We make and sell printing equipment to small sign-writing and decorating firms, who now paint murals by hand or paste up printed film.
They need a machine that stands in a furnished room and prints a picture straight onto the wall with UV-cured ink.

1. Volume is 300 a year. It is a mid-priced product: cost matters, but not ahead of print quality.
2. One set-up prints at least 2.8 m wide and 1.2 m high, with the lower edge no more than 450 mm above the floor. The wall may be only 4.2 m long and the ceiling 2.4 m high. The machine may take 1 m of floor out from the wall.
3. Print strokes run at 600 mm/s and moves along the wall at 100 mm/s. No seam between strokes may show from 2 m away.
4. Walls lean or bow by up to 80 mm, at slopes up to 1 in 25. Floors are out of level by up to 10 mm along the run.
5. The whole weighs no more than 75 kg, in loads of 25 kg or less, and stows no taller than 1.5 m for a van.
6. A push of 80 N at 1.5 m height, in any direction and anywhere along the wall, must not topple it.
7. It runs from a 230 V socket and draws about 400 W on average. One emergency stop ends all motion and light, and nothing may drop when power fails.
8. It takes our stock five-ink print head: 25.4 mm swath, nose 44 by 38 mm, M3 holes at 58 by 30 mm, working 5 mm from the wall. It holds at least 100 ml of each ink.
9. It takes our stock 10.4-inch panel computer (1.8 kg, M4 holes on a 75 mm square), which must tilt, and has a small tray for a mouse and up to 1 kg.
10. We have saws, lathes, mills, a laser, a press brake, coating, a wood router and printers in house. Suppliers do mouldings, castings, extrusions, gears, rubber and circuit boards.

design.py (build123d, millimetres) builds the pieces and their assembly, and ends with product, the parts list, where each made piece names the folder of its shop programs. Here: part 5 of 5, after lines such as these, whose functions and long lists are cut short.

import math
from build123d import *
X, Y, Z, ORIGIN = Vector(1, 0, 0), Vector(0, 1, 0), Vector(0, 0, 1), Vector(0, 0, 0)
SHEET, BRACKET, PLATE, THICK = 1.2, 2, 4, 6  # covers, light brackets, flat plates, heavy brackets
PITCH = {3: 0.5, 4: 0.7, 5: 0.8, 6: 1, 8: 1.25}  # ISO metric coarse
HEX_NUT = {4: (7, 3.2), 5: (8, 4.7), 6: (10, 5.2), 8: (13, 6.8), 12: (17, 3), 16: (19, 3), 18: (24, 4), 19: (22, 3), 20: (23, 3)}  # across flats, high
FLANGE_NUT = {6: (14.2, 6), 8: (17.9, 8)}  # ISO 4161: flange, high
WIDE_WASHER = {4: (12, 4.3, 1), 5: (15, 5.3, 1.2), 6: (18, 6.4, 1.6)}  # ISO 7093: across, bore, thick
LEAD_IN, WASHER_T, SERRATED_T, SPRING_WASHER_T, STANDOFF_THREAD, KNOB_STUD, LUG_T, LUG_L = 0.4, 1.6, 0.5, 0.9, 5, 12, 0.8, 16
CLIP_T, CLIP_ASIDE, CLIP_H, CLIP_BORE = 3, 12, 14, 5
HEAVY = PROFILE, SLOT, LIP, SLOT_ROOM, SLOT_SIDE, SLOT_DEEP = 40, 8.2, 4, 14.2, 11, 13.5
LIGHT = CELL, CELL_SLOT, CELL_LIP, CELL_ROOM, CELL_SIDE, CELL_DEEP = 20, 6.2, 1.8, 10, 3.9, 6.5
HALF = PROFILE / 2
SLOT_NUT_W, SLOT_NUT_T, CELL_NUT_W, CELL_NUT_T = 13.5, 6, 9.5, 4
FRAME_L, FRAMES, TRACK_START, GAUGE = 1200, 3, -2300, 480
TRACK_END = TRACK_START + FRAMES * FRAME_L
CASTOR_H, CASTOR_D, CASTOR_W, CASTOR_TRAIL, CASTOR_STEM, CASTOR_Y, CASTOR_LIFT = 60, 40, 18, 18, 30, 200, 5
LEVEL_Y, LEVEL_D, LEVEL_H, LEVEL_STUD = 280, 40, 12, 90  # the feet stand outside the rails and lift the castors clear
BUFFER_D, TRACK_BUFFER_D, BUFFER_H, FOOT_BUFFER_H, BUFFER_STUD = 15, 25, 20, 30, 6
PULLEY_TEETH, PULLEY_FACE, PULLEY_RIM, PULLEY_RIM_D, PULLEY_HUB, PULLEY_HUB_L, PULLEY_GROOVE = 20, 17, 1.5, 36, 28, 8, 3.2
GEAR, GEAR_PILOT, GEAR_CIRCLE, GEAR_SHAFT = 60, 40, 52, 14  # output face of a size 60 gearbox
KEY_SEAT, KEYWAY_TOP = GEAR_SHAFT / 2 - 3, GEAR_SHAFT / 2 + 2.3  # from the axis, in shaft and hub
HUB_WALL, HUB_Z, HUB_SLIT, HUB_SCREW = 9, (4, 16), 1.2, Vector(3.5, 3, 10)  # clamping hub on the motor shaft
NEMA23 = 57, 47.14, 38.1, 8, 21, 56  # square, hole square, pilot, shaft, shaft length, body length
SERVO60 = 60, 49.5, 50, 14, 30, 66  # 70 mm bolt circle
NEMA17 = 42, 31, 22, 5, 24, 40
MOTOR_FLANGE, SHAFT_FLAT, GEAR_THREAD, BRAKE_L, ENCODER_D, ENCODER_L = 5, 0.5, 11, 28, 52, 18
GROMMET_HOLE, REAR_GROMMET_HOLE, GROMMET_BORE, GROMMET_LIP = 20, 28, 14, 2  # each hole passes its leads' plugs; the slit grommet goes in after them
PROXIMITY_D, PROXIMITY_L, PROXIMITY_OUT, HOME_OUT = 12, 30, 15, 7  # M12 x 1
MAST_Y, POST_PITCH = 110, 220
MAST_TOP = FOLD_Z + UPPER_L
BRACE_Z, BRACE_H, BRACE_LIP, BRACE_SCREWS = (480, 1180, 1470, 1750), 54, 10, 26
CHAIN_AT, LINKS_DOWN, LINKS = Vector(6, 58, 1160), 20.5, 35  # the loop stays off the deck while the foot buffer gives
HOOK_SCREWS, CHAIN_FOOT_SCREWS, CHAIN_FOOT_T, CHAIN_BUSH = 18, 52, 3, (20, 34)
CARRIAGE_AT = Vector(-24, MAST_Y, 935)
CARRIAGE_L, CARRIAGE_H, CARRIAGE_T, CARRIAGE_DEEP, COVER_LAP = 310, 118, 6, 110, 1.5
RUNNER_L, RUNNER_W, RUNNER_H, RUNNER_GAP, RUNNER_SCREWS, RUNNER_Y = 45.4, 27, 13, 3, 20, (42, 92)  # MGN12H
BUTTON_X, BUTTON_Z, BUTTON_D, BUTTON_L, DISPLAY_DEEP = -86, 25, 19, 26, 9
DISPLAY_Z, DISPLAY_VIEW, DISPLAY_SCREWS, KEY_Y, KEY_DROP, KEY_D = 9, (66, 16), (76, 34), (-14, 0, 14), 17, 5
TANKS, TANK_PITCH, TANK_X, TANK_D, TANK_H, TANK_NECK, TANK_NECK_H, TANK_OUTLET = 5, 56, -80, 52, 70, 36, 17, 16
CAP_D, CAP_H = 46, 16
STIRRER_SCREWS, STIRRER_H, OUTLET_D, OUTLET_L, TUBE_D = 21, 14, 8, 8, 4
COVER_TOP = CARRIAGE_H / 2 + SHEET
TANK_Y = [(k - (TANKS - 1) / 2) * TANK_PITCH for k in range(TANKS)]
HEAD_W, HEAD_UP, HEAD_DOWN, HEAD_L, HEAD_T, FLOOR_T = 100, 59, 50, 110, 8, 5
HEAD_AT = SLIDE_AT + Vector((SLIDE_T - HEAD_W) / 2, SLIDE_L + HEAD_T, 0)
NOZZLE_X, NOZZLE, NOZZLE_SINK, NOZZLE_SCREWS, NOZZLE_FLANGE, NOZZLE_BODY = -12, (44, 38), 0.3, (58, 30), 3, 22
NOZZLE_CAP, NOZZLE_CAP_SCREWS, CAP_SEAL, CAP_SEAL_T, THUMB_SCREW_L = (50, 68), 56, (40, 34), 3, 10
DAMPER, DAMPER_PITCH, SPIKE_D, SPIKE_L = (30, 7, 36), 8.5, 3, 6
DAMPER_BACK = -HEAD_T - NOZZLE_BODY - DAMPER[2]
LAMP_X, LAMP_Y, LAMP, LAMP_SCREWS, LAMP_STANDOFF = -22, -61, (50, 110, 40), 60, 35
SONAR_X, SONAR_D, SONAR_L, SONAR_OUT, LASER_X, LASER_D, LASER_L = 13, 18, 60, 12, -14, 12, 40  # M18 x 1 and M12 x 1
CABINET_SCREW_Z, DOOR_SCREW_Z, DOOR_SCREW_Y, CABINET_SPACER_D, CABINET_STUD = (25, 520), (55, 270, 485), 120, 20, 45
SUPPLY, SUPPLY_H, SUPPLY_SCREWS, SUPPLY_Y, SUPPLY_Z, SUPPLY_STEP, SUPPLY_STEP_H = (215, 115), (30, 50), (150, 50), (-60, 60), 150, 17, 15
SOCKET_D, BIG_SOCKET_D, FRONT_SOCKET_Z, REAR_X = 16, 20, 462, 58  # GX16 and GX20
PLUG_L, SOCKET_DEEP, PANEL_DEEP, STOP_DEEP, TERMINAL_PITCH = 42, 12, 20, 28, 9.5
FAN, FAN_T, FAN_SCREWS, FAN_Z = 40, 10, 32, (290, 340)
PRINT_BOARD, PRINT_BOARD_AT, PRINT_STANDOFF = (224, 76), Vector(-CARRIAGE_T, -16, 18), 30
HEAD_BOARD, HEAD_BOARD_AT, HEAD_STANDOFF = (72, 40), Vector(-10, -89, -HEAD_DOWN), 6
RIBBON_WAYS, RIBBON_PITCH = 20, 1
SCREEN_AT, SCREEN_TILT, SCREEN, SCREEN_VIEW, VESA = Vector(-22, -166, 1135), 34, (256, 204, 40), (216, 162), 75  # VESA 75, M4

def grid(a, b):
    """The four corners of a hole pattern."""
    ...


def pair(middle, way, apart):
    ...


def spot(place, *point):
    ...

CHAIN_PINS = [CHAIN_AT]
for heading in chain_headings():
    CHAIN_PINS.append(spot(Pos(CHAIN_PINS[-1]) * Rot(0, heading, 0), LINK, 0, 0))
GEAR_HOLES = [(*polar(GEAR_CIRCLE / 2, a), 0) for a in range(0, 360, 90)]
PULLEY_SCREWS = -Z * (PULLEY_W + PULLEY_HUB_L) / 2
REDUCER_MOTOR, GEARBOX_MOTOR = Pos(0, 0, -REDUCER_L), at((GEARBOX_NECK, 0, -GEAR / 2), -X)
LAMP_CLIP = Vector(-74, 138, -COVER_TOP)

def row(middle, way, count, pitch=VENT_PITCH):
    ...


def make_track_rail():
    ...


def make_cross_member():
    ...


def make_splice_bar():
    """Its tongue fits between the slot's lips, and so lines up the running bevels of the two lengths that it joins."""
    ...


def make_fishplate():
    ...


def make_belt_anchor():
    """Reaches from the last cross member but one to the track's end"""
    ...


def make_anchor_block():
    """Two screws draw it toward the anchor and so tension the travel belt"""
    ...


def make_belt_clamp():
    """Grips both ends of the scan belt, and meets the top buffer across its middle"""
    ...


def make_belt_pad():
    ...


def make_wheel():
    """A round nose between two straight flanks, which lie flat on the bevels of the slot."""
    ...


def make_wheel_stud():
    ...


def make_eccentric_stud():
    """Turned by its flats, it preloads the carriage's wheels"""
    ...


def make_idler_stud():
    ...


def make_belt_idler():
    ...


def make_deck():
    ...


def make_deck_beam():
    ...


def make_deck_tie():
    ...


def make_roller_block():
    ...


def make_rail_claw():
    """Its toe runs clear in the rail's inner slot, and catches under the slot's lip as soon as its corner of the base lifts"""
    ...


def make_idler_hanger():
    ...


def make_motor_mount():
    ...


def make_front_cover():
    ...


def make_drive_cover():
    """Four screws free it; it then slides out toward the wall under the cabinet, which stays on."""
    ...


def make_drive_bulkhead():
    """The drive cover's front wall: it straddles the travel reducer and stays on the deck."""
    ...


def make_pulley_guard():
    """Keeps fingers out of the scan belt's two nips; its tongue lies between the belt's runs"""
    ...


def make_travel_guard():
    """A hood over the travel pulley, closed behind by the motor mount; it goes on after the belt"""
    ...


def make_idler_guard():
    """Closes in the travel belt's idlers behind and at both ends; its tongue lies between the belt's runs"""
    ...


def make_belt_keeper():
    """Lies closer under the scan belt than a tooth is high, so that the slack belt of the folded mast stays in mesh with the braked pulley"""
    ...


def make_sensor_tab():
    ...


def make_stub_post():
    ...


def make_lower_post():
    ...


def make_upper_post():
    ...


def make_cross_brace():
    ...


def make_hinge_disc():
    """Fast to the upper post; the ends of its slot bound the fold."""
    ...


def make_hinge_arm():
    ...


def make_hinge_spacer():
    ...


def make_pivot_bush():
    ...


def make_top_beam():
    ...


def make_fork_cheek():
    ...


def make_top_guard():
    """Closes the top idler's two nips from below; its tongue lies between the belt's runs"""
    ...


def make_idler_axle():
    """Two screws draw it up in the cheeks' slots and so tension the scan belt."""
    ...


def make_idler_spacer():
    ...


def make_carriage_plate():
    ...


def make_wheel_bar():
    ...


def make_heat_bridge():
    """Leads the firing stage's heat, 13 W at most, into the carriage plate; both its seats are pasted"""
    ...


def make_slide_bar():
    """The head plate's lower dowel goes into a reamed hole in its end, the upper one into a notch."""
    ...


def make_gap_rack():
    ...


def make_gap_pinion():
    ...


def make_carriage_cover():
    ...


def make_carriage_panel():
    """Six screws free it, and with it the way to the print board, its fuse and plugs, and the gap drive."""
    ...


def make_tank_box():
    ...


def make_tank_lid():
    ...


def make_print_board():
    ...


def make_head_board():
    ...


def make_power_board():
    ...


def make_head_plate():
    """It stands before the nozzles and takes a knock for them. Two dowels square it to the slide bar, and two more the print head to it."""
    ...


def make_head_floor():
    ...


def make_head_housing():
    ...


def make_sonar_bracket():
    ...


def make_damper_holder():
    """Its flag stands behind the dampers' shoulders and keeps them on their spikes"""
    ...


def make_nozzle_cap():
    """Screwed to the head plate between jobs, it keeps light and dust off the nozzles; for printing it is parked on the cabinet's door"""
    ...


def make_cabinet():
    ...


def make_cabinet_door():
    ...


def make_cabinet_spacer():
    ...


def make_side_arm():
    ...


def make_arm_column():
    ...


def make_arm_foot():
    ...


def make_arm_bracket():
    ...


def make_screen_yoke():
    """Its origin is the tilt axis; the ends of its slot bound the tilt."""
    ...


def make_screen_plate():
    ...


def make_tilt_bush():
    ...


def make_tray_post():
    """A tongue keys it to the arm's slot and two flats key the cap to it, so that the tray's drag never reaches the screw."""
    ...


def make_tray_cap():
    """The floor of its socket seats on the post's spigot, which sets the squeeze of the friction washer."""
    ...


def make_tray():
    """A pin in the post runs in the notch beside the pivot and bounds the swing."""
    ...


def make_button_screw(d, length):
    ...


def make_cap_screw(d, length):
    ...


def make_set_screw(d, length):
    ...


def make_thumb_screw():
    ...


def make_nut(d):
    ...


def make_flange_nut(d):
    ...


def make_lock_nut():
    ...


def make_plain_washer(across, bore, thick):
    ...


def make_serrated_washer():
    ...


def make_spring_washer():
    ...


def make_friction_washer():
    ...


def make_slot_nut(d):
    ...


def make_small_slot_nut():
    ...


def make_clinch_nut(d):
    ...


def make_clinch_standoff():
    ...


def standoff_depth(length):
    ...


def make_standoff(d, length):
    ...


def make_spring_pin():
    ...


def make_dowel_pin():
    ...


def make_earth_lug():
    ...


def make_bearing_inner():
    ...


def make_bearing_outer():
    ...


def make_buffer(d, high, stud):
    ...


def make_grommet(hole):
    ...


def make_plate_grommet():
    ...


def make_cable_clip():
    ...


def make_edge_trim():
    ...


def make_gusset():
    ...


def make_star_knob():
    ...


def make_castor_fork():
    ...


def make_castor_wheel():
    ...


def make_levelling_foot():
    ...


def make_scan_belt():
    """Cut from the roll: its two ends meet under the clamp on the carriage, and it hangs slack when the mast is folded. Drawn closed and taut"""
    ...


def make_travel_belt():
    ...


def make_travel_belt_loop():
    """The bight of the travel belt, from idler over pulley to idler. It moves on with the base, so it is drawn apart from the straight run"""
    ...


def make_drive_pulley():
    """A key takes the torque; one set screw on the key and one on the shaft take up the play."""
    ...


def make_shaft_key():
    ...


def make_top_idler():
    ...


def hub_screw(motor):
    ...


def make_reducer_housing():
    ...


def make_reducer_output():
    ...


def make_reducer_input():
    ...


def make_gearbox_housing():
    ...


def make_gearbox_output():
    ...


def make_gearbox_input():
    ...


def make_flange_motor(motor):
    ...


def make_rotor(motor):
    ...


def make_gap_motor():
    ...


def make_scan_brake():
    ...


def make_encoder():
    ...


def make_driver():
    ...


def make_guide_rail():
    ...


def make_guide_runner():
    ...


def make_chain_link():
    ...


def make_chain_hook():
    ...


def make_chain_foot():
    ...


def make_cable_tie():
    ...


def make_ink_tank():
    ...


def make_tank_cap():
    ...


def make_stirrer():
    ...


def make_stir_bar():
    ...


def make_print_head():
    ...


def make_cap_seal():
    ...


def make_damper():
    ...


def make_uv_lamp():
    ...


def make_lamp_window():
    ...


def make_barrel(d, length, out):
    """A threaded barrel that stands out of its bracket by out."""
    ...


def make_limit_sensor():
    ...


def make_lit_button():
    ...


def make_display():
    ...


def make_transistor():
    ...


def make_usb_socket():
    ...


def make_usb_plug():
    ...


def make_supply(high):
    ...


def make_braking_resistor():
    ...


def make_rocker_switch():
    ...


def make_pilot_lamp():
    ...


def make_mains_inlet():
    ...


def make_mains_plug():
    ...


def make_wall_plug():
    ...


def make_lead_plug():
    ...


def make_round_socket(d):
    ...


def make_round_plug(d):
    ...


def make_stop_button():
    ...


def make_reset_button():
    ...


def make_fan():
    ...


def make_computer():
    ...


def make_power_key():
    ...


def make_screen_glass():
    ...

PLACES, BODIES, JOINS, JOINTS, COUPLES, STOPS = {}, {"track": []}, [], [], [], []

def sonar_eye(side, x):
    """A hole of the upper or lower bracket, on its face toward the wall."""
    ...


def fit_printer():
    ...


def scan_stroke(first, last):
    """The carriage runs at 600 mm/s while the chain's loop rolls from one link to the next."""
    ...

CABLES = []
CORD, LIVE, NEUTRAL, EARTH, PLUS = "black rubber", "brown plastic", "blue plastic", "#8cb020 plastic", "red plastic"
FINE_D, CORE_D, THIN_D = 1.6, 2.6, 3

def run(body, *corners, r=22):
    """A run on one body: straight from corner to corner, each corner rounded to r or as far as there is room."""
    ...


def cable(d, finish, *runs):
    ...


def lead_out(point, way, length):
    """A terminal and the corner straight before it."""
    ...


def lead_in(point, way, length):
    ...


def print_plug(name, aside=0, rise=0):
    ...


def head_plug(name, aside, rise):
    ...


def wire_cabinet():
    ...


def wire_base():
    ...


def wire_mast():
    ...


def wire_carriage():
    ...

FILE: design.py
def wire_head():
    """Each line leaves the carriage by the far window and hangs in a bight that allows for the gap stroke."""
    window, back = MAST_Y + CARRIAGE_L / 2, HEAD_AT.Y - HEAD_L

    def bight(x, z, y=(window + back) / 2):
        return [["carriage", Vector(x, y, z), Y]]

    for y, damper in zip(TANK_Y, row(HEAD_AT + Vector(NOZZLE_X, DAMPER_BACK - SPIKE_L, 0), Z, TANKS, DAMPER_PITCH)):
        outlet, z = CARRIAGE_AT + Vector(TANK_X, y + TANK_OUTLET, COVER_TOP - OUTLET_L), damper.Z + 14
        cable(TUBE_D, "black plastic", run("carriage", outlet, (outlet.X, outlet.Y, z), (outlet.X, window + 4, z), r=15), bight(outlet.X - 8, z + 42),
              run("head", (damper.X, back + 10, damper.Z), damper))
    # The flat cable joins pin 1, uppermost on the print board, to pin 1 of the head board by a quarter twist; its contacts lie on opposite faces at its two ends (type B)
    for strand in row(ORIGIN, X, RIBBON_WAYS, RIBBON_PITCH):
        start, end, onward = print_plug("ribbon", rise=1) - Z * strand.X, head_plug("ribbon", strand.X, 1), head_plug("head", strand.X, 1)
        cable(RIBBON_PITCH, "white plastic", run("carriage", *lead_out(start, Y, 25), (-72, window - 15, start.Z), (-72, window + 8, start.Z)),
              bight(strand.X - 78, 850), run("head", *lead_in(end, -Y, 20)))
        cable(RIBBON_PITCH, "white plastic", run("head", *lead_out(onward, Y, 57), (onward.X, onward.Y + 57, HEAD_AT.Z - 23), r=8))
    lamp = HEAD_AT + Vector(LAMP_X - 20, LAMP_Y - LAMP[1] / 2, -HEAD_DOWN - FLOOR_T - LAMP_STANDOFF - 6)
    clip = CARRIAGE_AT + LAMP_CLIP + Vector(CLIP_ASIDE, 0, SHEET + CLIP_H)
    cable(CLIP_BORE, CORD, run("carriage", *lead_out(print_plug("lamp", rise=3), Y, 24), clip - Y * 16, clip + Y * 41, clip + Vector(-4, 45, -30), r=18),
          bight(-112, 790), run("head", *lead_in(lamp, -Y, 10)))
    for aside, x, z, turn, side, eye, length in ((-6, -79, 898, 810, -1, SONAR_X, SONAR_L), (0, -83, 965, 1012, 1, SONAR_X, SONAR_L), (6, -89, 965, 1015, 1, LASER_X, LASER_L)):
        start, tail = print_plug("sensors", aside), sonar_eye(side, eye) + Y * (SONAR_OUT - length)
        cable(THIN_D, CORD, run("carriage", start, (x, start.Y, start.Z), (x, window - 20, z), (x, window + 6, z), r=12), bight(x, turn, (window + tail.Y) / 2), [["head", tail, Y]])


def lay_cables():
    for wire in (wire_cabinet, wire_base, wire_mast, wire_carriage, wire_head):
        wire()
    return CABLES


# Parts list
ALUMINIUM, MILD_STEEL, SHEET_STEEL = "aluminium 6061-T6", "mild steel S235", "steel DC01"
BLACK, ANODISED = "black paint", "black anodised"
EXTRUDED = "aluminium 6063-T6", ANODISED
CASTOR = "braked swivel castor 40 x 18, stem M8 x 30, 30 kg"
TRAVEL_BELT = "open corded belt HTD 5M, 15 wide, 3.8 m"
REDUCER = "planetary reducer 60, 5:1, 16 N m, for NEMA 23"
GEARBOX = "right-angle gearbox 60, 5:1, 12 N m, for a 60 mm servo"
TRAVEL_MOTOR = "closed-loop stepper motor NEMA 23, 1.2 N m, 4 A, with 1000-line encoder"
SCAN_MOTOR = "servo motor 60 mm, 48 V 200 W, 0.64 N m, with 24 V power-off brake of 1.3 N m and 17-bit encoder"
GAP_MOTOR = "stepper motor 42 x 40, 0.45 N m, 1.5 A"
GUIDE = "miniature guide MGN12, 200 long, with two long runners"
CHAIN = "drag chain 16 x 30 inside, pitch 30, R 48, with end brackets"
LAMP_UNIT = "UV LED curing lamp 395 nm, 24 V 100 W, with fan, dimmer and thermal cut-out"
MAINS_CORD = "earthed mains cord 250 V 10 A, CEE 7/7 plug to IEC 60320 C13"
COMPUTER = "touch panel computer 10.4 inch, 24 V 30 W, VESA 75"


def made(folder, material, finish):
    return {"folder": folder, "material": material, "finish": finish}


def bought(name, material, finish, grams, threads=(), **more):
    return {"bought": name, "material": material, "finish": finish, "grams": grams, **({"threads": threads} if threads else {}), **more}


def male(d, z0, z1, pitch=None):
    return [{"male": True, "d": d, "pitch": pitch or PITCH[d], "from": [0, 0, z0], "to": [0, 0, z1]}]


def female(d, points, way, depth, pitch=None):
    return [{"male": False, "d": d, "pitch": pitch or PITCH[d], "from": Vector(p), "to": Vector(p) + way * depth} for p in points]


def motor_threads(place, motor):
    return female(4, [spot(place, x, y, 0) for x, y in grid(motor[1], motor[1])], Plane(place).z_dir, GEAR_THREAD)


def hub_thread(motor):
    return female(4, [hub_screw(motor) - Y * (HUB_SCREW.Y + HUB_SLIT / 2)], -Y, HUB_WALL + 2)


def standoff_threads(d, length):
    return male(d, -STANDOFF_THREAD, 0) + female(d, [Z * length], -Z, standoff_depth(length))


def barrel_thread(d, length, out):
    return male(d, out - length, out, 1)


GEAR_FACE = female(5, GEAR_HOLES, -Z, GEAR_THREAD)
PULLEY_THREADS = [thread for way, r in ((Y, KEYWAY_TOP), (X, GEAR_SHAFT / 2)) for thread in female(4, [PULLEY_SCREWS + way * r], way, PULLEY_HUB / 2 - r)]
PROXIMITY_THREAD = barrel_thread(PROXIMITY_D, PROXIMITY_L, PROXIMITY_OUT)
SUPPLY_THREADS = female(4, [(x, y, 0) for x, y in grid(*SUPPLY_SCREWS)], Z, 6)


def copies(name, piece):
    return [place * piece for place in PLACES[name]]


def from_the_ground(items, after, gives, known):
    """Joints or couples in the order in which each hangs on one before it."""
    first = [item for item in items if item[after] in known]
    return first + from_the_ground([item for item in items if item[after] not in known], after, gives, {item[gives] for item in first}) if first else []


if __name__ == "__main__":
    order = fit_printer()
    assembly = Compound(children=[
        *copies("Cross member", make_cross_member()),  # Cross member
        *copies("Track rail", make_track_rail()),  # Track rail
        *copies("Splice bar", make_splice_bar()),  # Splice bar
        *copies("Fishplate", make_fishplate()),  # Fishplate
        *copies("Deck", make_deck()),  # Deck
        *copies("Deck tie", make_deck_tie()),  # Deck tie
        *copies("Deck beam", make_deck_beam()),  # Deck beam
        *copies("Roller block", make_roller_block()),  # Roller block
        *copies("Rail claw", make_rail_claw()),  # Rail claw
        *copies("Black wheel", make_wheel()),  # Black wheel
        *copies("Wheel stud", make_wheel_stud()),  # Wheel stud
        *copies("Motor mount", make_motor_mount()),  # Motor mount
        *copies("Idler hanger", make_idler_hanger()),  # Idler hanger
        *copies("Belt idler", make_belt_idler()),  # Belt idler
        *copies("Idler stud", make_idler_stud()),  # Idler stud
        *copies("Stub post", make_stub_post()),  # Stub post
        *copies("Pulley guard", make_pulley_guard()),  # Pulley guard
        *copies("Travel guard", make_travel_guard()),  # Travel guard
        *copies("Idler guard", make_idler_guard()),  # Idler guard
        *copies("Top guard", make_top_guard()),  # Top guard
        *copies("Belt keeper", make_belt_keeper()),  # Belt keeper
        *copies("Front cover", make_front_cover()),  # Front cover
        *copies("Drive cover", make_drive_cover()),  # Drive cover
        *copies("Drive bulkhead", make_drive_bulkhead()),  # Drive bulkhead
        *copies("Sensor tab", make_sensor_tab()),  # Sensor tab
        *copies("Cross brace", make_cross_brace()),  # Cross brace
        *copies("Lower post", make_lower_post()),  # Lower post
        *copies("Carriage plate", make_carriage_plate()),  # Carriage plate
        *copies("Wheel bar", make_wheel_bar()),  # Wheel bar
        *copies("White wheel", make_wheel()),  # White wheel
        *copies("Eccentric stud", make_eccentric_stud()),  # Eccentric stud
        *copies("Gap pinion", make_gap_pinion()),  # Gap pinion
        *copies("Slide bar", make_slide_bar()),  # Slide bar
        *copies("Gap rack", make_gap_rack()),  # Gap rack
        *copies("Print board", make_print_board()),  # Print board
        *copies("Heat bridge", make_heat_bridge()),  # Heat bridge
        *copies("Carriage cover", make_carriage_cover()),  # Carriage cover
        *copies("Carriage panel", make_carriage_panel()),  # Carriage panel
        *copies("Tank box", make_tank_box()),  # Tank box
        *copies("Tank lid", make_tank_lid()),  # Tank lid
        *copies("Head floor", make_head_floor()),  # Head floor
        *copies("Head plate", make_head_plate()),  # Head plate
        *copies("Sonar bracket", make_sonar_bracket()),  # Sonar bracket
        *copies("Head board", make_head_board()),  # Head board
        *copies("Damper holder", make_damper_holder()),  # Damper holder
        *copies("Head housing", make_head_housing()),  # Head housing
        *copies("Nozzle cap", make_nozzle_cap()),  # Nozzle cap
        *copies("Upper post", make_upper_post()),  # Upper post
        *copies("Hinge disc", make_hinge_disc()),  # Hinge disc
        *copies("Hinge spacer", make_hinge_spacer()),  # Hinge spacer
        *copies("Hinge arm", make_hinge_arm()),  # Hinge arm
        *copies("Pivot bush", make_pivot_bush()),  # Pivot bush
        *copies("Idler axle", make_idler_axle()),  # Idler axle
        *copies("Idler spacer", make_idler_spacer()),  # Idler spacer
        *copies("Fork cheek", make_fork_cheek()),  # Fork cheek
        *copies("Top beam", make_top_beam()),  # Top beam
        *copies("Belt pad", make_belt_pad()),  # Belt pad
        *copies("Belt clamp", make_belt_clamp()),  # Belt clamp
        *copies("Cabinet spacer", make_cabinet_spacer()),  # Cabinet spacer
        *copies("Cabinet", make_cabinet()),  # Cabinet
        *copies("Power board", make_power_board()),  # Power board
        *copies("Cabinet door", make_cabinet_door()),  # Cabinet door
        *copies("Belt anchor", make_belt_anchor()),  # Belt anchor
        *copies("Anchor block", make_anchor_block()),  # Anchor block
        *copies("Side arm", make_side_arm()),  # Side arm
        *copies("Arm bracket", make_arm_bracket()),  # Arm bracket
        *copies("Arm column", make_arm_column()),  # Arm column
        *copies("Arm foot", make_arm_foot()),  # Arm foot
        *copies("Screen yoke", make_screen_yoke()),  # Screen yoke
        *copies("Tray post", make_tray_post()),  # Tray post
        *copies("Tray", make_tray()),  # Tray
        *copies("Tray cap", make_tray_cap()),  # Tray cap
        *copies("Screen plate", make_screen_plate()),  # Screen plate
        *copies("Tilt bush", make_tilt_bush()),  # Tilt bush
        *copies("Castor fork", make_castor_fork()),  # Castor fork
        *copies("Castor wheel", make_castor_wheel()),  # Castor wheel
        *copies("Levelling foot", make_levelling_foot()),  # Levelling foot
        *copies("Levelling nut", make_flange_nut(8)),  # Levelling nut
        *copies("Travel belt", make_travel_belt()),  # Travel belt
        *copies("Travel belt loop", make_travel_belt_loop()),  # Travel belt loop
        *copies("Scan belt", make_scan_belt()),  # Scan belt
        *copies("Drive pulley", make_drive_pulley()),  # Drive pulley
        *copies("Shaft key", make_shaft_key()),  # Shaft key
        *copies("Top idler", make_top_idler()),  # Top idler
        *copies("Reducer housing", make_reducer_housing()),  # Reducer housing
        *copies("Reducer output", make_reducer_output()),  # Reducer output
        *copies("Reducer input", make_reducer_input()),  # Reducer input
        *copies("Travel motor", make_flange_motor(NEMA23)),  # Travel motor
        *copies("Travel rotor", make_rotor(NEMA23)),  # Travel rotor
        *copies("Travel encoder", make_encoder()),  # Travel encoder
        *copies("Gearbox housing", make_gearbox_housing()),  # Gearbox housing
        *copies("Gearbox output", make_gearbox_output()),  # Gearbox output
        *copies("Gearbox input", make_gearbox_input()),  # Gearbox input
        *copies("Scan motor", make_flange_motor(SERVO60)),  # Scan motor
        *copies("Scan rotor", make_rotor(SERVO60)),  # Scan rotor
        *copies("Scan brake", make_scan_brake()),  # Scan brake
        *copies("Scan encoder", make_encoder()),  # Scan encoder
        *copies("Gap motor", make_gap_motor()),  # Gap motor
        *copies("Gap rotor", make_rotor(NEMA17)),  # Gap rotor
        *copies("Travel driver", make_driver()),  # Travel driver
        *copies("Servo driver", make_driver()),  # Servo driver
        *copies("Braking resistor", make_braking_resistor()),  # Braking resistor
        *copies("Guide rail", make_guide_rail()),  # Guide rail
        *copies("Guide runner", make_guide_runner()),  # Guide runner
        *copies("Bearing outer ring", make_bearing_outer()),  # Bearing outer ring
        *copies("Bearing inner ring", make_bearing_inner()),  # Bearing inner ring
        *copies("Chain hook", make_chain_hook()),  # Chain hook
        *copies("Chain link", make_chain_link()),  # Chain link
        *copies("Chain foot", make_chain_foot()),  # Chain foot
        *copies("Cable tie", make_cable_tie()),  # Cable tie
        *copies("Buffer", make_buffer(BUFFER_D, BUFFER_H, 4)),  # Buffer
        *copies("Foot buffer", make_buffer(BUFFER_D, FOOT_BUFFER_H, 4)),  # Foot buffer
        *copies("Track buffer", make_buffer(TRACK_BUFFER_D, BUFFER_H, 6)),  # Track buffer
        *copies("Cable clip", make_cable_clip()),  # Cable clip
        *copies("Grommet", make_grommet(GROMMET_HOLE)),  # Grommet
        *copies("Rear grommet", make_grommet(REAR_GROMMET_HOLE)),  # Rear grommet
        *copies("Plate grommet", make_plate_grommet()),  # Plate grommet
        *copies("Edge trim", make_edge_trim()),  # Edge trim
        *copies("Gusset", make_gusset()),  # Gusset
        *copies("Star knob", make_star_knob()),  # Star knob
        *copies("Ink tank", make_ink_tank()),  # Ink tank
        *copies("Tank cap", make_tank_cap()),  # Tank cap
        *copies("Stirrer", make_stirrer()),  # Stirrer
        *copies("Stir bar", make_stir_bar()),  # Stir bar
        *copies("Print head", make_print_head()),  # Print head
        *copies("Cap seal", make_cap_seal()),  # Cap seal
        *copies("Damper", make_damper()),  # Damper
        *copies("UV lamp", make_uv_lamp()),  # UV lamp
        *copies("Lamp window", make_lamp_window()),  # Lamp window

        *copies("Sonar", make_barrel(SONAR_D, SONAR_L, SONAR_OUT)),  # Sonar
        *copies("Cross laser", make_barrel(LASER_D, LASER_L, SONAR_OUT)),  # Cross laser
        *copies("Home sensor", make_barrel(PROXIMITY_D, PROXIMITY_L, HOME_OUT)),  # Home sensor
        *copies("End sensor", make_barrel(PROXIMITY_D, PROXIMITY_L, PROXIMITY_OUT)),  # End sensor
        *copies("Obstacle sensor", make_barrel(PROXIMITY_D, PROXIMITY_L, PROXIMITY_OUT)),  # Obstacle sensor
        *copies("Limit sensor", make_limit_sensor()),  # Limit sensor
        *copies("Lit button", make_lit_button()),  # Lit button
        *copies("Display", make_display()),  # Display
        *copies("Power transistor NPN", make_transistor()),  # Power transistor NPN
        *copies("Power transistor PNP", make_transistor()),  # Power transistor PNP
        *copies("USB socket", make_usb_socket()),  # USB socket
        *copies("USB plug", make_usb_plug()),  # USB plug
        *copies("Supply 24 V", make_supply(SUPPLY_H[0])),  # Supply 24 V
        *copies("Supply 48 V", make_supply(SUPPLY_H[1])),  # Supply 48 V
        *copies("Rocker switch", make_rocker_switch()),  # Rocker switch
        *copies("Pilot lamp", make_pilot_lamp()),  # Pilot lamp
        *copies("Mains inlet", make_mains_inlet()),  # Mains inlet
        *copies("Mains plug", make_mains_plug()),  # Mains plug
        *copies("Wall plug", make_wall_plug()),  # Wall plug
        *copies("Lead plug", make_lead_plug()),  # Lead plug
        *copies("Friction washer", make_friction_washer()),  # Friction washer
        *copies("Round socket", make_round_socket(SOCKET_D)),  # Round socket
        *copies("Round plug", make_round_plug(SOCKET_D)),  # Round plug
        *copies("Motor socket", make_round_socket(BIG_SOCKET_D)),  # Motor socket
        *copies("Motor plug", make_round_plug(BIG_SOCKET_D)),  # Motor plug
        *copies("Signal socket", make_round_socket(BIG_SOCKET_D)),  # Signal socket
        *copies("Signal plug", make_round_plug(BIG_SOCKET_D)),  # Signal plug
        *copies("Stop button", make_stop_button()),  # Stop button
        *copies("Reset button", make_reset_button()),  # Reset button
        *copies("Fan", make_fan()),  # Fan
        *copies("Computer", make_computer()),  # Computer
        *copies("Screen glass", make_screen_glass()),  # Screen glass
        *copies("Power key", make_power_key()),  # Power key
        *copies("Earth lug", make_earth_lug()),  # Earth lug
        *copies("Spring pin", make_spring_pin()),  # Spring pin
        *copies("Dowel pin", make_dowel_pin()),  # Dowel pin
        *copies("Thumb screw", make_thumb_screw()),  # Thumb screw
        *copies("Standoff M3x6", make_standoff(3, HEAD_STANDOFF)),  # Standoff M3x6
        *copies("Standoff M3x30", make_standoff(3, PRINT_STANDOFF)),  # Standoff M3x30
        *copies("Standoff M4x35", make_standoff(4, LAMP_STANDOFF)),  # Standoff M4x35
        *copies("Lock nut", make_lock_nut()),  # Lock nut
        *copies("Flange nut M6", make_flange_nut(6)),  # Flange nut M6
        *copies("Wide washer", make_plain_washer(*WIDE_WASHER[4])),  # Wide washer
        *copies("Wide washer M5", make_plain_washer(*WIDE_WASHER[5])),  # Wide washer M5
        *copies("Wide washer M6", make_plain_washer(*WIDE_WASHER[6])),  # Wide washer M6
        *copies("Clinch standoff", make_clinch_standoff()),  # Clinch standoff
        *copies("Small slot nut M5", make_small_slot_nut()),  # Small slot nut M5
        *copies("Washer M6", make_plain_washer(12, 6.4, WASHER_T)),  # Washer M6
        *copies("Serrated washer", make_serrated_washer()),  # Serrated washer
        *copies("Spring washer", make_spring_washer()),  # Spring washer
        *copies("Slot nut M3", make_slot_nut(3)),  # Slot nut M3
        *copies("Slot nut M4", make_slot_nut(4)),  # Slot nut M4
        *copies("Slot nut M5", make_slot_nut(5)),  # Slot nut M5
        *copies("Slot nut M6", make_slot_nut(6)),  # Slot nut M6
        *copies("Clinch nut M3", make_clinch_nut(3)),  # Clinch nut M3
        *copies("Clinch nut M4", make_clinch_nut(4)),  # Clinch nut M4
        *copies("Nut M4", make_nut(4)),  # Nut M4
        *copies("Nut M5", make_nut(5)),  # Nut M5
        *copies("Nut M8", make_nut(8)),  # Nut M8
        *copies("Panel nut M12", make_nut(12)),  # Panel nut M12
        *copies("Panel nut M16", make_nut(16)),  # Panel nut M16
        *copies("Panel nut M18", make_nut(18)),  # Panel nut M18
        *copies("Panel nut M19", make_nut(19)),  # Panel nut M19
        *copies("Panel nut M20", make_nut(20)),  # Panel nut M20
        *copies("Button screw M3x6", make_button_screw(3, 6)),  # Button screw M3x6
        *copies("Button screw M3x8", make_button_screw(3, 8)),  # Button screw M3x8
        *copies("Button screw M3x14", make_button_screw(3, 14)),  # Button screw M3x14
        *copies("Button screw M3x16", make_button_screw(3, 16)),  # Button screw M3x16
        *copies("Button screw M3x20", make_button_screw(3, 20)),  # Button screw M3x20
        *copies("Button screw M4x6", make_button_screw(4, 6)),  # Button screw M4x6
        *copies("Button screw M4x8", make_button_screw(4, 8)),  # Button screw M4x8
        *copies("Button screw M4x10", make_button_screw(4, 10)),  # Button screw M4x10
        *copies("Button screw M4x12", make_button_screw(4, 12)),  # Button screw M4x12
        *copies("Button screw M4x20", make_button_screw(4, 20)),  # Button screw M4x20
        *copies("Button screw M5x10", make_button_screw(5, 10)),  # Button screw M5x10
        *copies("Button screw M5x12", make_button_screw(5, 12)),  # Button screw M5x12
        *copies("Button screw M5x20", make_button_screw(5, 20)),  # Button screw M5x20
        *copies("Button screw M5x30", make_button_screw(5, 30)),  # Button screw M5x30
        *copies("Button screw M5x40", make_button_screw(5, 40)),  # Button screw M5x40
        *copies("Button screw M6x10", make_button_screw(6, 10)),  # Button screw M6x10
        *copies("Button screw M6x12", make_button_screw(6, 12)),  # Button screw M6x12
        *copies("Button screw M6x16", make_button_screw(6, 16)),  # Button screw M6x16
        *copies("Button screw M6x20", make_button_screw(6, 20)),  # Button screw M6x20
        *copies("Cap screw M3x8", make_cap_screw(3, 8)),  # Cap screw M3x8
        *copies("Cap screw M3x10", make_cap_screw(3, 10)),  # Cap screw M3x10
        *copies("Cap screw M4x10", make_cap_screw(4, 10)),  # Cap screw M4x10
        *copies("Cap screw M4x12", make_cap_screw(4, 12)),  # Cap screw M4x12
        *copies("Cap screw M4x16", make_cap_screw(4, 16)),  # Cap screw M4x16
        *copies("Cap screw M4x20", make_cap_screw(4, 20)),  # Cap screw M4x20
        *copies("Cap screw M4x35", make_cap_screw(4, 35)),  # Cap screw M4x35
        *copies("Cap screw M4x45", make_cap_screw(4, 45)),  # Cap screw M4x45
        *copies("Cap screw M5x6", make_cap_screw(5, 6)),  # Cap screw M5x6
        *copies("Cap screw M5x16", make_cap_screw(5, 16)),  # Cap screw M5x16
        *copies("Cap screw M5x25", make_cap_screw(5, 25)),  # Cap screw M5x25
        *copies("Cap screw M6x16", make_cap_screw(6, 16)),  # Cap screw M6x16
        *copies("Cap screw M6x20", make_cap_screw(6, 20)),  # Cap screw M6x20
        *copies("Cap screw M6x70", make_cap_screw(6, 70)),  # Cap screw M6x70
        *copies("Cap screw M8x25", make_cap_screw(8, 25)),  # Cap screw M8x25
        *copies("Set screw M3x6", make_set_screw(3, 6)),  # Set screw M3x6
        *copies("Set screw M4x6", make_set_screw(4, 6)),  # Set screw M4x6
        *copies("Set screw M6x10", make_set_screw(6, 10)),  # Set screw M6x10
        *copies("Set screw M6x45", make_set_screw(6, CABINET_STUD)),  # Set screw M6x45
    ])
    product = {
        "name": "Vertical UV wall printer",
        "yearly": 300,
        "pieces": {
            "Cross member": made("cross_member", *EXTRUDED),
            "Track rail": made("track_rail", *EXTRUDED),
            "Splice bar": made("splice_bar", MILD_STEEL, "zinc steel"),
            "Fishplate": made("fishplate", MILD_STEEL, "zinc steel"),
            "Deck": made("deck", MILD_STEEL, BLACK),
            "Deck tie": made("deck_tie", *EXTRUDED),
            "Deck beam": made("deck_beam", *EXTRUDED),
            "Roller block": made("roller_block", ALUMINIUM, "aluminium"),
            "Rail claw": made("rail_claw", MILD_STEEL, BLACK),
            "Black wheel": made("wheel", "acetal (POM)", "black plastic"),
            "Wheel stud": made("wheel_stud", "stainless steel 303", "stainless steel"),
            "Motor mount": made("motor_mount", ALUMINIUM, ANODISED),
            "Idler hanger": made("idler_hanger", ALUMINIUM, "aluminium"),
            "Belt idler": made("belt_idler", ALUMINIUM, "aluminium"),
            "Idler stud": made("idler_stud", "stainless steel 303", "stainless steel"),
            "Stub post": made("stub_post", *EXTRUDED),
            "Pulley guard": made("pulley_guard", SHEET_STEEL, BLACK),
            "Travel guard": made("travel_guard", SHEET_STEEL, BLACK),
            "Idler guard": made("idler_guard", SHEET_STEEL, BLACK),
            "Top guard": made("top_guard", SHEET_STEEL, BLACK),
            "Belt keeper": made("belt_keeper", ALUMINIUM, "aluminium"),
            "Front cover": made("front_cover", SHEET_STEEL, BLACK),
            "Drive cover": made("drive_cover", SHEET_STEEL, BLACK),
            "Drive bulkhead": made("drive_bulkhead", SHEET_STEEL, BLACK),
            "Sensor tab": made("sensor_tab", SHEET_STEEL, BLACK),
            "Cross brace": made("cross_brace", SHEET_STEEL, BLACK),
            "Lower post": made("lower_post", *EXTRUDED),
            "Carriage plate": made("carriage_plate", ALUMINIUM, ANODISED),
            "Wheel bar": made("wheel_bar", ALUMINIUM, ANODISED),
            "White wheel": made("wheel", "acetal (POM)", "white plastic"),
            "Eccentric stud": made("eccentric_stud", "stainless steel 303", "stainless steel"),
            "Gap pinion": made("gap_pinion", "brass C360", "brass"),
            "Slide bar": made("slide_bar", ALUMINIUM, "aluminium"),
            "Gap rack": made("gap_rack", "steel C45", "blackened steel"),
            "Print board": made("print_board", "FR4", "green plastic"),
            "Heat bridge": made("heat_bridge", ALUMINIUM, "aluminium"),
            "Carriage cover": made("carriage_cover", SHEET_STEEL, BLACK),
            "Carriage panel": made("carriage_panel", SHEET_STEEL, BLACK),
            "Tank box": made("tank_box", SHEET_STEEL, BLACK),
            "Tank lid": made("tank_lid", SHEET_STEEL, BLACK),
            "Head floor": made("head_floor", ALUMINIUM, ANODISED),
            "Head plate": made("head_plate", ALUMINIUM, ANODISED),
            "Sonar bracket": made("sonar_bracket", SHEET_STEEL, BLACK),
            "Head board": made("head_board", "FR4", "green plastic"),
            "Damper holder": made("damper_holder", SHEET_STEEL, BLACK),
            "Head housing": made("head_housing", SHEET_STEEL, BLACK),
            "Nozzle cap": made("nozzle_cap", SHEET_STEEL, BLACK),
            "Upper post": made("upper_post", *EXTRUDED),
            "Hinge disc": made("hinge_disc", MILD_STEEL, "#8c1c20 paint"),
            "Hinge spacer": made("hinge_spacer", MILD_STEEL, BLACK),
            "Hinge arm": made("hinge_arm", MILD_STEEL, BLACK),
            "Pivot bush": made("pivot_bush", "brass C360", "brass"),
            "Idler axle": made("idler_axle", "stainless steel 303", "stainless steel"),
            "Idler spacer": made("idler_spacer", ALUMINIUM, "aluminium"),
            "Fork cheek": made("fork_cheek", ALUMINIUM, "aluminium"),
            "Top beam": made("top_beam", ALUMINIUM, "aluminium"),
            "Belt pad": made("belt_pad", ALUMINIUM, "aluminium"),
            "Belt clamp": made("belt_clamp", ALUMINIUM, "aluminium"),
            "Cabinet spacer": made("cabinet_spacer", ALUMINIUM, ANODISED),
            "Cabinet": made("cabinet", SHEET_STEEL, BLACK),
            "Power board": made("power_board", "FR4", "green plastic"),
            "Cabinet door": made("cabinet_door", SHEET_STEEL, BLACK),
            "Belt anchor": made("belt_anchor", MILD_STEEL, BLACK),
            "Anchor block": made("anchor_block", ALUMINIUM, "aluminium"),
            "Side arm": made("side_arm", *EXTRUDED),
            "Arm bracket": made("arm_bracket", MILD_STEEL, BLACK),
            "Arm column": made("arm_column", *EXTRUDED),
            "Arm foot": made("arm_foot", MILD_STEEL, BLACK),
            "Screen yoke": made("screen_yoke", MILD_STEEL, BLACK),
            "Tray post": made("tray_post", ALUMINIUM, ANODISED),
            "Tray": made("tray", ALUMINIUM, ANODISED),
            "Tray cap": made("tray_cap", ALUMINIUM, ANODISED),
            "Screen plate": made("screen_plate", MILD_STEEL, BLACK),
            "Tilt bush": made("tilt_bush", "brass C360", "brass"),
            "Castor fork": bought(CASTOR, "zinc steel", "zinc steel", 110, male(8, 0, CASTOR_STEM)),
            "Castor wheel": bought(CASTOR, "PA6", "black plastic", 24),
            "Levelling foot": bought("levelling foot M8 x 90, fixed base 40, 120 kg", "steel", "zinc steel", 95, male(8, LEVEL_H, LEVEL_H + LEVEL_STUD)),
            "Levelling nut": bought("hexagon flange nut ISO 4161 M8", "steel", "zinc steel", 7.6, female(8, [ORIGIN], Z, FLANGE_NUT[8][1])),
            "Travel belt": bought(TRAVEL_BELT, "rubber", "black rubber", 190, flexible=True),
            "Travel belt loop": bought(TRAVEL_BELT, "rubber", "black rubber", 12, flexible=True),
            "Scan belt": bought("open corded belt HTD 5M, 15 wide, 3.64 m", "rubber", "black rubber", 190, flexible=True),
            "Drive pulley": bought("drive pulley HTD 5M, 20 teeth, bore 14 with keyway", "aluminium", ANODISED, 36, PULLEY_THREADS),
            "Shaft key": bought("parallel key DIN 6885 A, 5 x 5 x 20", "steel C45", "steel", 3.7),
            "Top idler": bought("toothed idler HTD 5M, 20 teeth, seat for two 608 bearings", "aluminium", "aluminium", 18),
            "Reducer housing": bought(REDUCER, "steel", "aluminium", 560, GEAR_FACE + motor_threads(REDUCER_MOTOR, NEMA23)),
            "Reducer output": bought(REDUCER, "steel", "steel", 180),
            "Reducer input": bought(REDUCER, "steel", "steel", 75, hub_thread(NEMA23)),
            "Travel motor": bought(TRAVEL_MOTOR, "steel", BLACK, 640),
            "Travel rotor": bought(TRAVEL_MOTOR, "steel", "steel", 180),
            "Travel encoder": bought(TRAVEL_MOTOR, "PA6", "black plastic", 40),
            "Gearbox housing": bought(GEARBOX, "aluminium", BLACK, 700, GEAR_FACE + motor_threads(GEARBOX_MOTOR, SERVO60)),
            "Gearbox output": bought(GEARBOX, "steel", "steel", 210),
            "Gearbox input": bought(GEARBOX, "steel", "steel", 200, hub_thread(SERVO60)),
            "Scan motor": bought(SCAN_MOTOR, "steel", BLACK, 680),
            "Scan rotor": bought(SCAN_MOTOR, "steel", "steel", 280),
            "Scan brake": bought(SCAN_MOTOR, "steel", BLACK, 400),
            "Scan encoder": bought(SCAN_MOTOR, "PA6", "black plastic", 40),
            "Gap motor": bought(GAP_MOTOR, "steel", BLACK, 230, female(3, [(x, y, 0) for x, y in grid(NEMA17[1], NEMA17[1])], -Z, 5)),
            "Gap rotor": bought(GAP_MOTOR, "steel", "steel", 55),
            "Travel driver": bought("closed-loop stepper driver 48 V 5 A, 118 x 76 x 26", "aluminium", BLACK, 280),
            "Servo driver": bought("servo driver 48 V, 8 A, 20 A peak, with brake output and braking chopper, 118 x 76 x 26", "aluminium", "dark grey paint", 320),
            "Braking resistor": bought("aluminium-clad resistor 10 ohm, 50 W", "aluminium", "aluminium", 32),
            "Guide rail": bought(GUIDE, "bearing steel", "ground steel", 130),
            "Guide runner": bought(GUIDE, "bearing steel", "ground steel", 54, female(3, [(x, y, RUNNER_H) for x, y in grid(RUNNER_SCREWS, RUNNER_SCREWS)], -Z, 4)),
            "Bearing outer ring": {"bought": "BEARING 608"},
            "Bearing inner ring": {"bought": "BEARING 608"},
            "Chain hook": bought(CHAIN, "PA6", "black plastic", 10, female(4, pair((CHAIN_AT.Z - BRACE_Z[1], 0, HALF - CHAIN_AT.X), Y, HOOK_SCREWS), -Z, 6)),
            "Chain link": bought(CHAIN, "PA6", "black plastic", 8),
            "Chain foot": bought(CHAIN, "PA6", "black plastic", 6),
            "Cable tie": bought("cable tie 3.6 x 140", "PA6", "black plastic", 0.4, flexible=True),
            "Buffer": bought("rubber stop 15 x 20 with M4 stud", "rubber", "black rubber", 6, male(4, -BUFFER_STUD, 0)),
            "Foot buffer": bought("rubber stop 15 x 30 with M4 stud", "rubber", "black rubber", 8, male(4, -BUFFER_STUD, 0)),
            "Track buffer": bought("rubber stop 25 x 20 with M6 stud, 130 N/mm", "rubber", "black rubber", 18, male(6, -BUFFER_STUD, 0)),
            "Cable clip": bought("raised cable clamp for a 5 mm lead, M4 hole", "PA6", "black plastic", 1.2),
            "Grommet": bought("slit cable grommet, hole 20, bore 14", "rubber", "black rubber", 1.6),
            "Rear grommet": bought("slit cable grommet, hole 28, bore 14", "rubber", "black rubber", 3.7),
            "Plate grommet": bought("slit push-in cable grommet, hole 14, bore 4", "rubber", "black rubber", 1.5),
            "Edge trim": bought("rubber edge trim for 1.2 mm sheet", "rubber", "black rubber", 3.5),
            "Gusset": bought("die-cast corner bracket 38 x 38 for 40 mm profile", "aluminium A380", BLACK, 36),
            "Star knob": bought("lobed knob 32 with stud M6 x 12", "PA6", "black plastic", 13, male(6, -KNOB_STUD, 0)),
            "Ink tank": bought("opaque UV ink bottle 125 ml with self-closing push-in outlet for 4 mm tube", "HDPE", "black plastic", 24, male(TANK_NECK, TANK_H + 4, TANK_H + TANK_NECK_H, 3)),
            "Tank cap": bought("vented bottle cap 36", "PP", "black plastic", 10, female(TANK_NECK, [ORIGIN], -Z, CAP_H - 2, 3)),
            "Stirrer": bought("magnetic ink stirrer 24 V 1 W", "PA6", "black plastic", 18, female(3, pair(-Y * STIRRER_SCREWS, X, 2 * STIRRER_SCREWS), -Z, 5)),
            "Stir bar": bought("octagonal magnetic stir bar 15 x 6, PTFE-coated", "PTFE", "white plastic", 1.5),
            "Print head": bought("piezo print head, 6 rows of 180 nozzles, 25.4 mm swath, 42 V, with datum hole and slot", "PPS-GF40", "dark grey plastic", 110),
            "Cap seal": bought("rubber capping top for the print head, proof against UV ink", "rubber", "black rubber", 2.2),
            "Damper": bought("self-sealing ink damper (opens on the head's suction) with tube nut", "PP", "grey plastic", 6),
            "UV lamp": bought(LAMP_UNIT, "aluminium", ANODISED, 380),
            "Lamp window": bought(LAMP_UNIT, "glass", "#5a20ff plastic", 17),
            "Sonar": bought("ultrasonic distance sensor M18 x 1, 30 to 300 mm, 24 V, output 0 to 10 V", "PBT-GF30", "orange plastic", 30, barrel_thread(SONAR_D, SONAR_L, SONAR_OUT)),
            "Cross laser": bought("red cross-line laser M12 x 1, 650 nm, 1 mW, 5 V", "aluminium", ANODISED, 12, barrel_thread(LASER_D, LASER_L, SONAR_OUT)),
            "Home sensor": bought("optical sensor M12 x 1 with background suppression, 24 V, PNP, range 40 mm", "brass", "blackened steel", 14, barrel_thread(PROXIMITY_D, PROXIMITY_L, HOME_OUT)),
            "End sensor": bought("optical sensor M12 x 1 with background suppression, 24 V, PNP, range 140 mm", "brass", "blackened steel", 14, PROXIMITY_THREAD),
            "Obstacle sensor": bought("diffuse optical sensor M12 x 1, 24 V, PNP, range 200 mm", "brass", "blackened steel", 14, PROXIMITY_THREAD),
            "Limit sensor": bought("flat inductive sensor 30 x 18 x 10, 24 V, PNP, range 5 mm", "ABS", "black plastic", 10),
            "Lit button": bought("push button 19 mm, lit green, 24 V", "PC", "#18e070 plastic", 14, male(BUTTON_D, -BUTTON_L, 0, 1)),
            "Display": bought("character display 16 x 2 with three keys, I2C, 5 V", "PC", "#1c3cc8 plastic", 36, female(3, [(x, y, 0) for x, y in grid(*DISPLAY_SCREWS)], -Z, 6)),
            "Power transistor NPN": bought("transistor 2SC6082, 50 V 15 A, insulated TO-220F", "PBT-GF30", "black plastic", 1.7),
            "Power transistor PNP": bought("transistor 2SA2210, 50 V 20 A, insulated TO-220F", "PBT-GF30", "black plastic", 1.7),
            "USB socket": bought("upright USB type B board socket", "brass", "tin", 4),
            "USB plug": bought("moulded USB type B plug, angled down", "PVC", "#50287c plastic", 8),
            "Supply 24 V": bought("switching supply 110-240 V to 24 V, 14.6 A, 350 W, fan-cooled", "aluminium", "aluminium", 760, SUPPLY_THREADS),
            "Supply 48 V": bought("switching supply 110-240 V to 48 V, 10.4 A, 500 W, fan-cooled", "aluminium", "aluminium", 1050, SUPPLY_THREADS),
            "Rocker switch": bought("two-pole snap-in rocker switch 250 V 16 A, cut-out 28.5 x 22", "PA6 V0", "dark grey plastic", 14),
            "Pilot lamp": bought("snap-in LED indicator 8 mm, 24 V", "PC", "grey plastic", 1.5),
            "Mains inlet": bought("IEC 60320 C14 inlet with 6.3 A fuse, screwed", "PA6 V0", "black plastic", 18),
            "Mains plug": bought(MAINS_CORD, "PVC", "black plastic", 25),
            "Wall plug": bought(MAINS_CORD, "PVC", "black plastic", 45),
            "Lead plug": bought("moulded plug of a computer lead", "PVC", "black plastic", 5),
            "Friction washer": bought("rubber friction washer 32 x 14 x 4", "rubber", "black rubber", 3.2),
            "Round socket": bought("GX16 panel socket, 2 to 8 pins, 5 A a pin", "zinc", "chrome", 12, male(SOCKET_D, -SHEET, 10, 1)),
            "Round plug": bought("GX16 cable plug with screw collar and cable clamp, 5 A a pin", "zinc", "chrome", 24, female(SOCKET_D, [Z * 4], Z, 6, 1)),
            "Motor socket": bought("round power panel socket, size 20, 4 pins, 25 A a pin", "zinc", "chrome", 24, male(BIG_SOCKET_D, -SHEET, 10, 1)),
            "Motor plug": bought("round power plug, size 20, with screw collar and cable clamp, 4 pins, 25 A a pin", "zinc", "chrome", 42, female(BIG_SOCKET_D, [Z * 4], Z, 6, 1)),
            "Signal socket": bought("GX20 panel socket, 15 pins, 3 A a pin", "zinc", "chrome", 20, male(BIG_SOCKET_D, -SHEET, 10, 1)),
            "Signal plug": bought("GX20 cable plug with screw collar and cable clamp, 15 pins, 3 A a pin", "zinc", "chrome", 36, female(BIG_SOCKET_D, [Z * 4], Z, 6, 1)),
            "Stop button": bought("latching emergency stop, 16 mm, two break contacts", "PC", "red plastic", 18, male(SOCKET_D, -STOP_DEEP, 0, 1)),
            "Reset button": bought("flush push button 16 mm, one make contact, 24 V 2 A", "PC", "blue plastic", 10, male(SOCKET_D, -BUTTON_L, 0, 1)),
            "Fan": bought("fan 40 x 10, 24 V 1.2 W, with M3 inserts", "PBT-GF30", "black plastic", 17, female(3, [(x, y, 0) for x, y in grid(FAN_SCREWS, FAN_SCREWS)], Z, FAN_T)),
            "Computer": bought(COMPUTER, "aluminium", BLACK, 1700, female(4, [(x, y, 0) for x, y in grid(VESA, VESA)], Z, 8)),
            "Screen glass": bought(COMPUTER, "glass", "#7888a8 plastic", 140),
            "Power key": bought(COMPUTER, "PC", "#5a6cff plastic", 2),
            "Earth lug": bought("crimp ring lug M4", "copper", "tin", 1.4),
            "Spring pin": bought("slotted pin ISO 8752, 4 x 14", "spring steel", "blackened steel", 0.9),
            "Dowel pin": {"bought": "ISO2338 3x8"},
            "Thumb screw": bought("knurled thumb screw DIN 653, M3 x 10", "steel", "blackened steel", 2.7, male(3, -THUMB_SCREW_L, 0)),
            "Standoff M3x6": bought("brass pillar M3 x 6, male and female", "brass", "brass", 1.3, standoff_threads(3, HEAD_STANDOFF)),
            "Standoff M3x30": bought("brass pillar M3 x 30, male and female", "brass", "brass", 6.6, standoff_threads(3, PRINT_STANDOFF)),
            "Standoff M4x35": bought("steel pillar M4 x 35, male and female", "steel", "blackened steel", 11, standoff_threads(4, LAMP_STANDOFF)),
            "Lock nut": {"bought": "ISO7040 M6"},
            "Flange nut M6": bought("serrated flange nut DIN 6923 M6", "steel", "zinc steel", 3.8, female(6, [ORIGIN], Z, FLANGE_NUT[6][1])),
            "Wide washer": bought("large washer ISO 7093 M4, 12 x 1", "steel", "zinc steel", 0.8),
            "Wide washer M5": bought("large washer ISO 7093 M5, 15 x 1.2", "steel", "zinc steel", 1.5),
            "Wide washer M6": bought("large washer ISO 7093 M6, 18 x 1.6", "steel", "zinc steel", 2.8),
            "Clinch standoff": {"bought": "STANDOFF M3x8"},
            "Small slot nut M5": bought("sliding nut M5 for a 6 mm slot", "steel", "zinc steel", 2, female(5, [-Z * CELL_LIP], -Z, CELL_NUT_T)),
            "Washer M6": {"bought": "ISO7089 M6"},
            "Serrated washer": bought("serrated lock washer DIN 6798 A, M4", "spring steel", "zinc steel", 0.14),
            "Spring washer": bought("spring lock washer DIN 127 B, M4", "spring steel", "zinc steel", 0.2),
            "Slot nut M3": bought("square sliding nut M3 with spring ball for an 8 mm slot", "steel", "zinc steel", 6, female(3, [-Z * LIP], -Z, SLOT_NUT_T)),
            "Slot nut M4": bought("square sliding nut M4 with spring ball for an 8 mm slot", "steel", "zinc steel", 6, female(4, [-Z * LIP], -Z, SLOT_NUT_T)),
            "Slot nut M5": bought("square sliding nut M5 with spring ball for an 8 mm slot", "steel", "zinc steel", 6, female(5, [-Z * LIP], -Z, SLOT_NUT_T)),
            "Slot nut M6": bought("square sliding nut M6 with spring ball for an 8 mm slot", "steel", "zinc steel", 6, female(6, [-Z * LIP], -Z, SLOT_NUT_T)),
            "Clinch nut M3": {"bought": "CLINCH M3"},
            "Clinch nut M4": {"bought": "CLINCH M4"},
            "Nut M4": {"bought": "ISO4032 M4"},
            "Nut M5": {"bought": "ISO4032 M5"},
            "Nut M8": {"bought": "ISO4032 M8"},
            "Panel nut M12": bought("thin hexagon nut M12 x 1", "brass", "blackened steel", 3, female(12, [ORIGIN], Z, HEX_NUT[12][1], 1)),
            "Panel nut M16": bought("thin hexagon nut M16 x 1", "brass", "chrome", 2.6, female(16, [ORIGIN], Z, HEX_NUT[16][1], 1)),
            "Panel nut M18": bought("thin hexagon nut M18 x 1", "brass", "blackened steel", 7, female(18, [ORIGIN], Z, HEX_NUT[18][1], 1)),
            "Panel nut M19": bought("thin hexagon nut M19 x 1", "brass", "blackened steel", 3, female(19, [ORIGIN], Z, HEX_NUT[19][1], 1)),
            "Panel nut M20": bought("thin hexagon nut M20 x 1", "brass", "chrome", 3.6, female(20, [ORIGIN], Z, HEX_NUT[20][1], 1)),
            "Button screw M3x6": {"bought": "ISO7380 M3x6"},
            "Button screw M3x8": {"bought": "ISO7380 M3x8"},
            "Button screw M3x14": {"bought": "ISO7380 M3x14"},
            "Button screw M3x16": {"bought": "ISO7380 M3x16"},
            "Button screw M3x20": {"bought": "ISO7380 M3x20"},
            "Button screw M4x6": {"bought": "ISO7380 M4x6"},
            "Button screw M4x8": {"bought": "ISO7380 M4x8"},
            "Button screw M4x10": {"bought": "ISO7380 M4x10"},
            "Button screw M4x12": {"bought": "ISO7380 M4x12"},
            "Button screw M4x20": {"bought": "ISO7380 M4x20"},
            "Button screw M5x10": {"bought": "ISO7380 M5x10"},
            "Button screw M5x12": {"bought": "ISO7380 M5x12"},
            "Button screw M5x20": {"bought": "ISO7380 M5x20"},
            "Button screw M5x30": {"bought": "ISO7380 M5x30"},
            "Button screw M5x40": {"bought": "ISO7380 M5x40"},
            "Button screw M6x10": {"bought": "ISO7380 M6x10"},
            "Button screw M6x12": {"bought": "ISO7380 M6x12"},
            "Button screw M6x16": {"bought": "ISO7380 M6x16"},
            "Button screw M6x20": {"bought": "ISO7380 M6x20"},
            "Cap screw M3x8": {"bought": "ISO4762 M3x8"},
            "Cap screw M3x10": {"bought": "ISO4762 M3x10"},
            "Cap screw M4x10": {"bought": "ISO4762 M4x10"},
            "Cap screw M4x12": {"bought": "ISO4762 M4x12"},
            "Cap screw M4x16": {"bought": "ISO4762 M4x16"},
            "Cap screw M4x20": {"bought": "ISO4762 M4x20"},
            "Cap screw M4x35": {"bought": "ISO4762 M4x35"},
            "Cap screw M4x45": {"bought": "ISO4762 M4x45"},
            "Cap screw M5x6": {"bought": "ISO4762 M5x6"},
            "Cap screw M5x16": {"bought": "ISO4762 M5x16"},
            "Cap screw M5x25": {"bought": "ISO4762 M5x25"},
            "Cap screw M6x16": {"bought": "ISO4762 M6x16"},
            "Cap screw M6x20": {"bought": "ISO4762 M6x20"},
            "Cap screw M6x70": {"bought": "ISO4762 M6x70"},
            "Cap screw M8x25": {"bought": "ISO4762 M8x25"},
            "Set screw M3x6": {"bought": "ISO4026 M3x6"},
            "Set screw M4x6": {"bought": "ISO4026 M4x6"},
            "Set screw M6x10": {"bought": "ISO4026 M6x10"},
            "Set screw M6x45": {"bought": "ISO4026 M6x45"},
        },
        "bodies": BODIES,
        "joins": JOINS,
        "joints": from_the_ground(JOINTS, "on", "moves", {"track"}),
        "stops": STOPS,
        "loops": [{"between": [f"link {LINKS}", "carriage"], "at": CHAIN_PINS[-1], "axis": Y}],
        "couples": from_the_ground(COUPLES, "drive", "follows", {"travel", "scan", "gap"}),
        "drives": [
            {"joint": "travel", "by": ["Travel motor-1", "Travel rotor-1"], "rated": 200, "peak": 340, "speed": 100},
            {"joint": "scan", "by": ["Scan motor-1", "Scan rotor-1"], "rated": 180, "peak": 500, "speed": 600, "brake": True},
            {"joint": "gap", "by": ["Gap motor-1", "Gap rotor-1"], "rated": 28, "peak": 40, "speed": 30},
        ],
        "tools": [{"on": "Print head-1", "at": HEAD_AT + Vector(NOZZLE_X, -NOZZLE_SINK, 0), "payload_kg": 0.7}],  # the ink, which rides in the tanks on the carriage
        # Rails: mains 110-240 V, 6.3 A fuse, from the inlet through the upper rocker to both supplies; earth to a nut of its own, and on in copper to supplies, door and deck.
        #   48 V 10.4 A, from Supply 48 V through a 10 A fuse, two stop relays in series and an inrush limiter: servo driver (scan motor, its encoder, braking resistor; 8.6 A at
        #     500 N and 600 mm/s), through a 5 A fuse the travel driver (travel motor, its encoder), and through a 1 A fuse and the chain the print board's 42 V head bus.
        #   24 V 14.6 A, from Supply 24 V through the power board: computer, pilot lamp, home, end, obstacle and scan limit sensors;
        #     through second poles of the two stop relays, again in series, the cabinet fans and by the chain the print board;
        #     through the stop button and the holding relay the other relays, the scan brake and the drivers' step inputs, and through the lamp relay and the lower rocker the UV lamp (4.2 A).
        #     The lamp has a 6.3 A fuse, and two of the six cores and GX16 pins of the chain's power cable.
        #   On the print board: 24 V for the gap motor's driver, stirrer, button, sonars and gap limits; 5 V for display and laser; 3.3 V logic; 42 V and the firing pulse by the ribbon.
        # The stop button breaks both sides of the relays' coils: scan, travel, gap, head, lamp, laser, stirrer and cabinet fans go dead, the brake falls in
        #   and the job ends. All stays dead when the button is released, until the reset button is pressed; a welded relay bars the reset.
        "cables": lay_cables(),
        "order": order,
        "show": [
            {"move": {"gap": -30, "travel": -100}, "seconds": 1},
            {"move": {"gap": 0}, "seconds": 1},
            *scan_stroke(0, 14),
            {"move": {"travel": -50, "gap": 15}, "seconds": 0.5},
            *scan_stroke(14, -4),
            {"move": {"travel": 0, "gap": 0}, "seconds": 0.5},
            *scan_stroke(-4, 0),
        ],
        "spec": {
            "grams": 71000,
            "size": [TRACK_END - TRACK_START, None, MAST_TOP], "volts": 230, "watts": 400,
            "mates": [["Screen plate-1", "VESA 75"]],
        },
    }
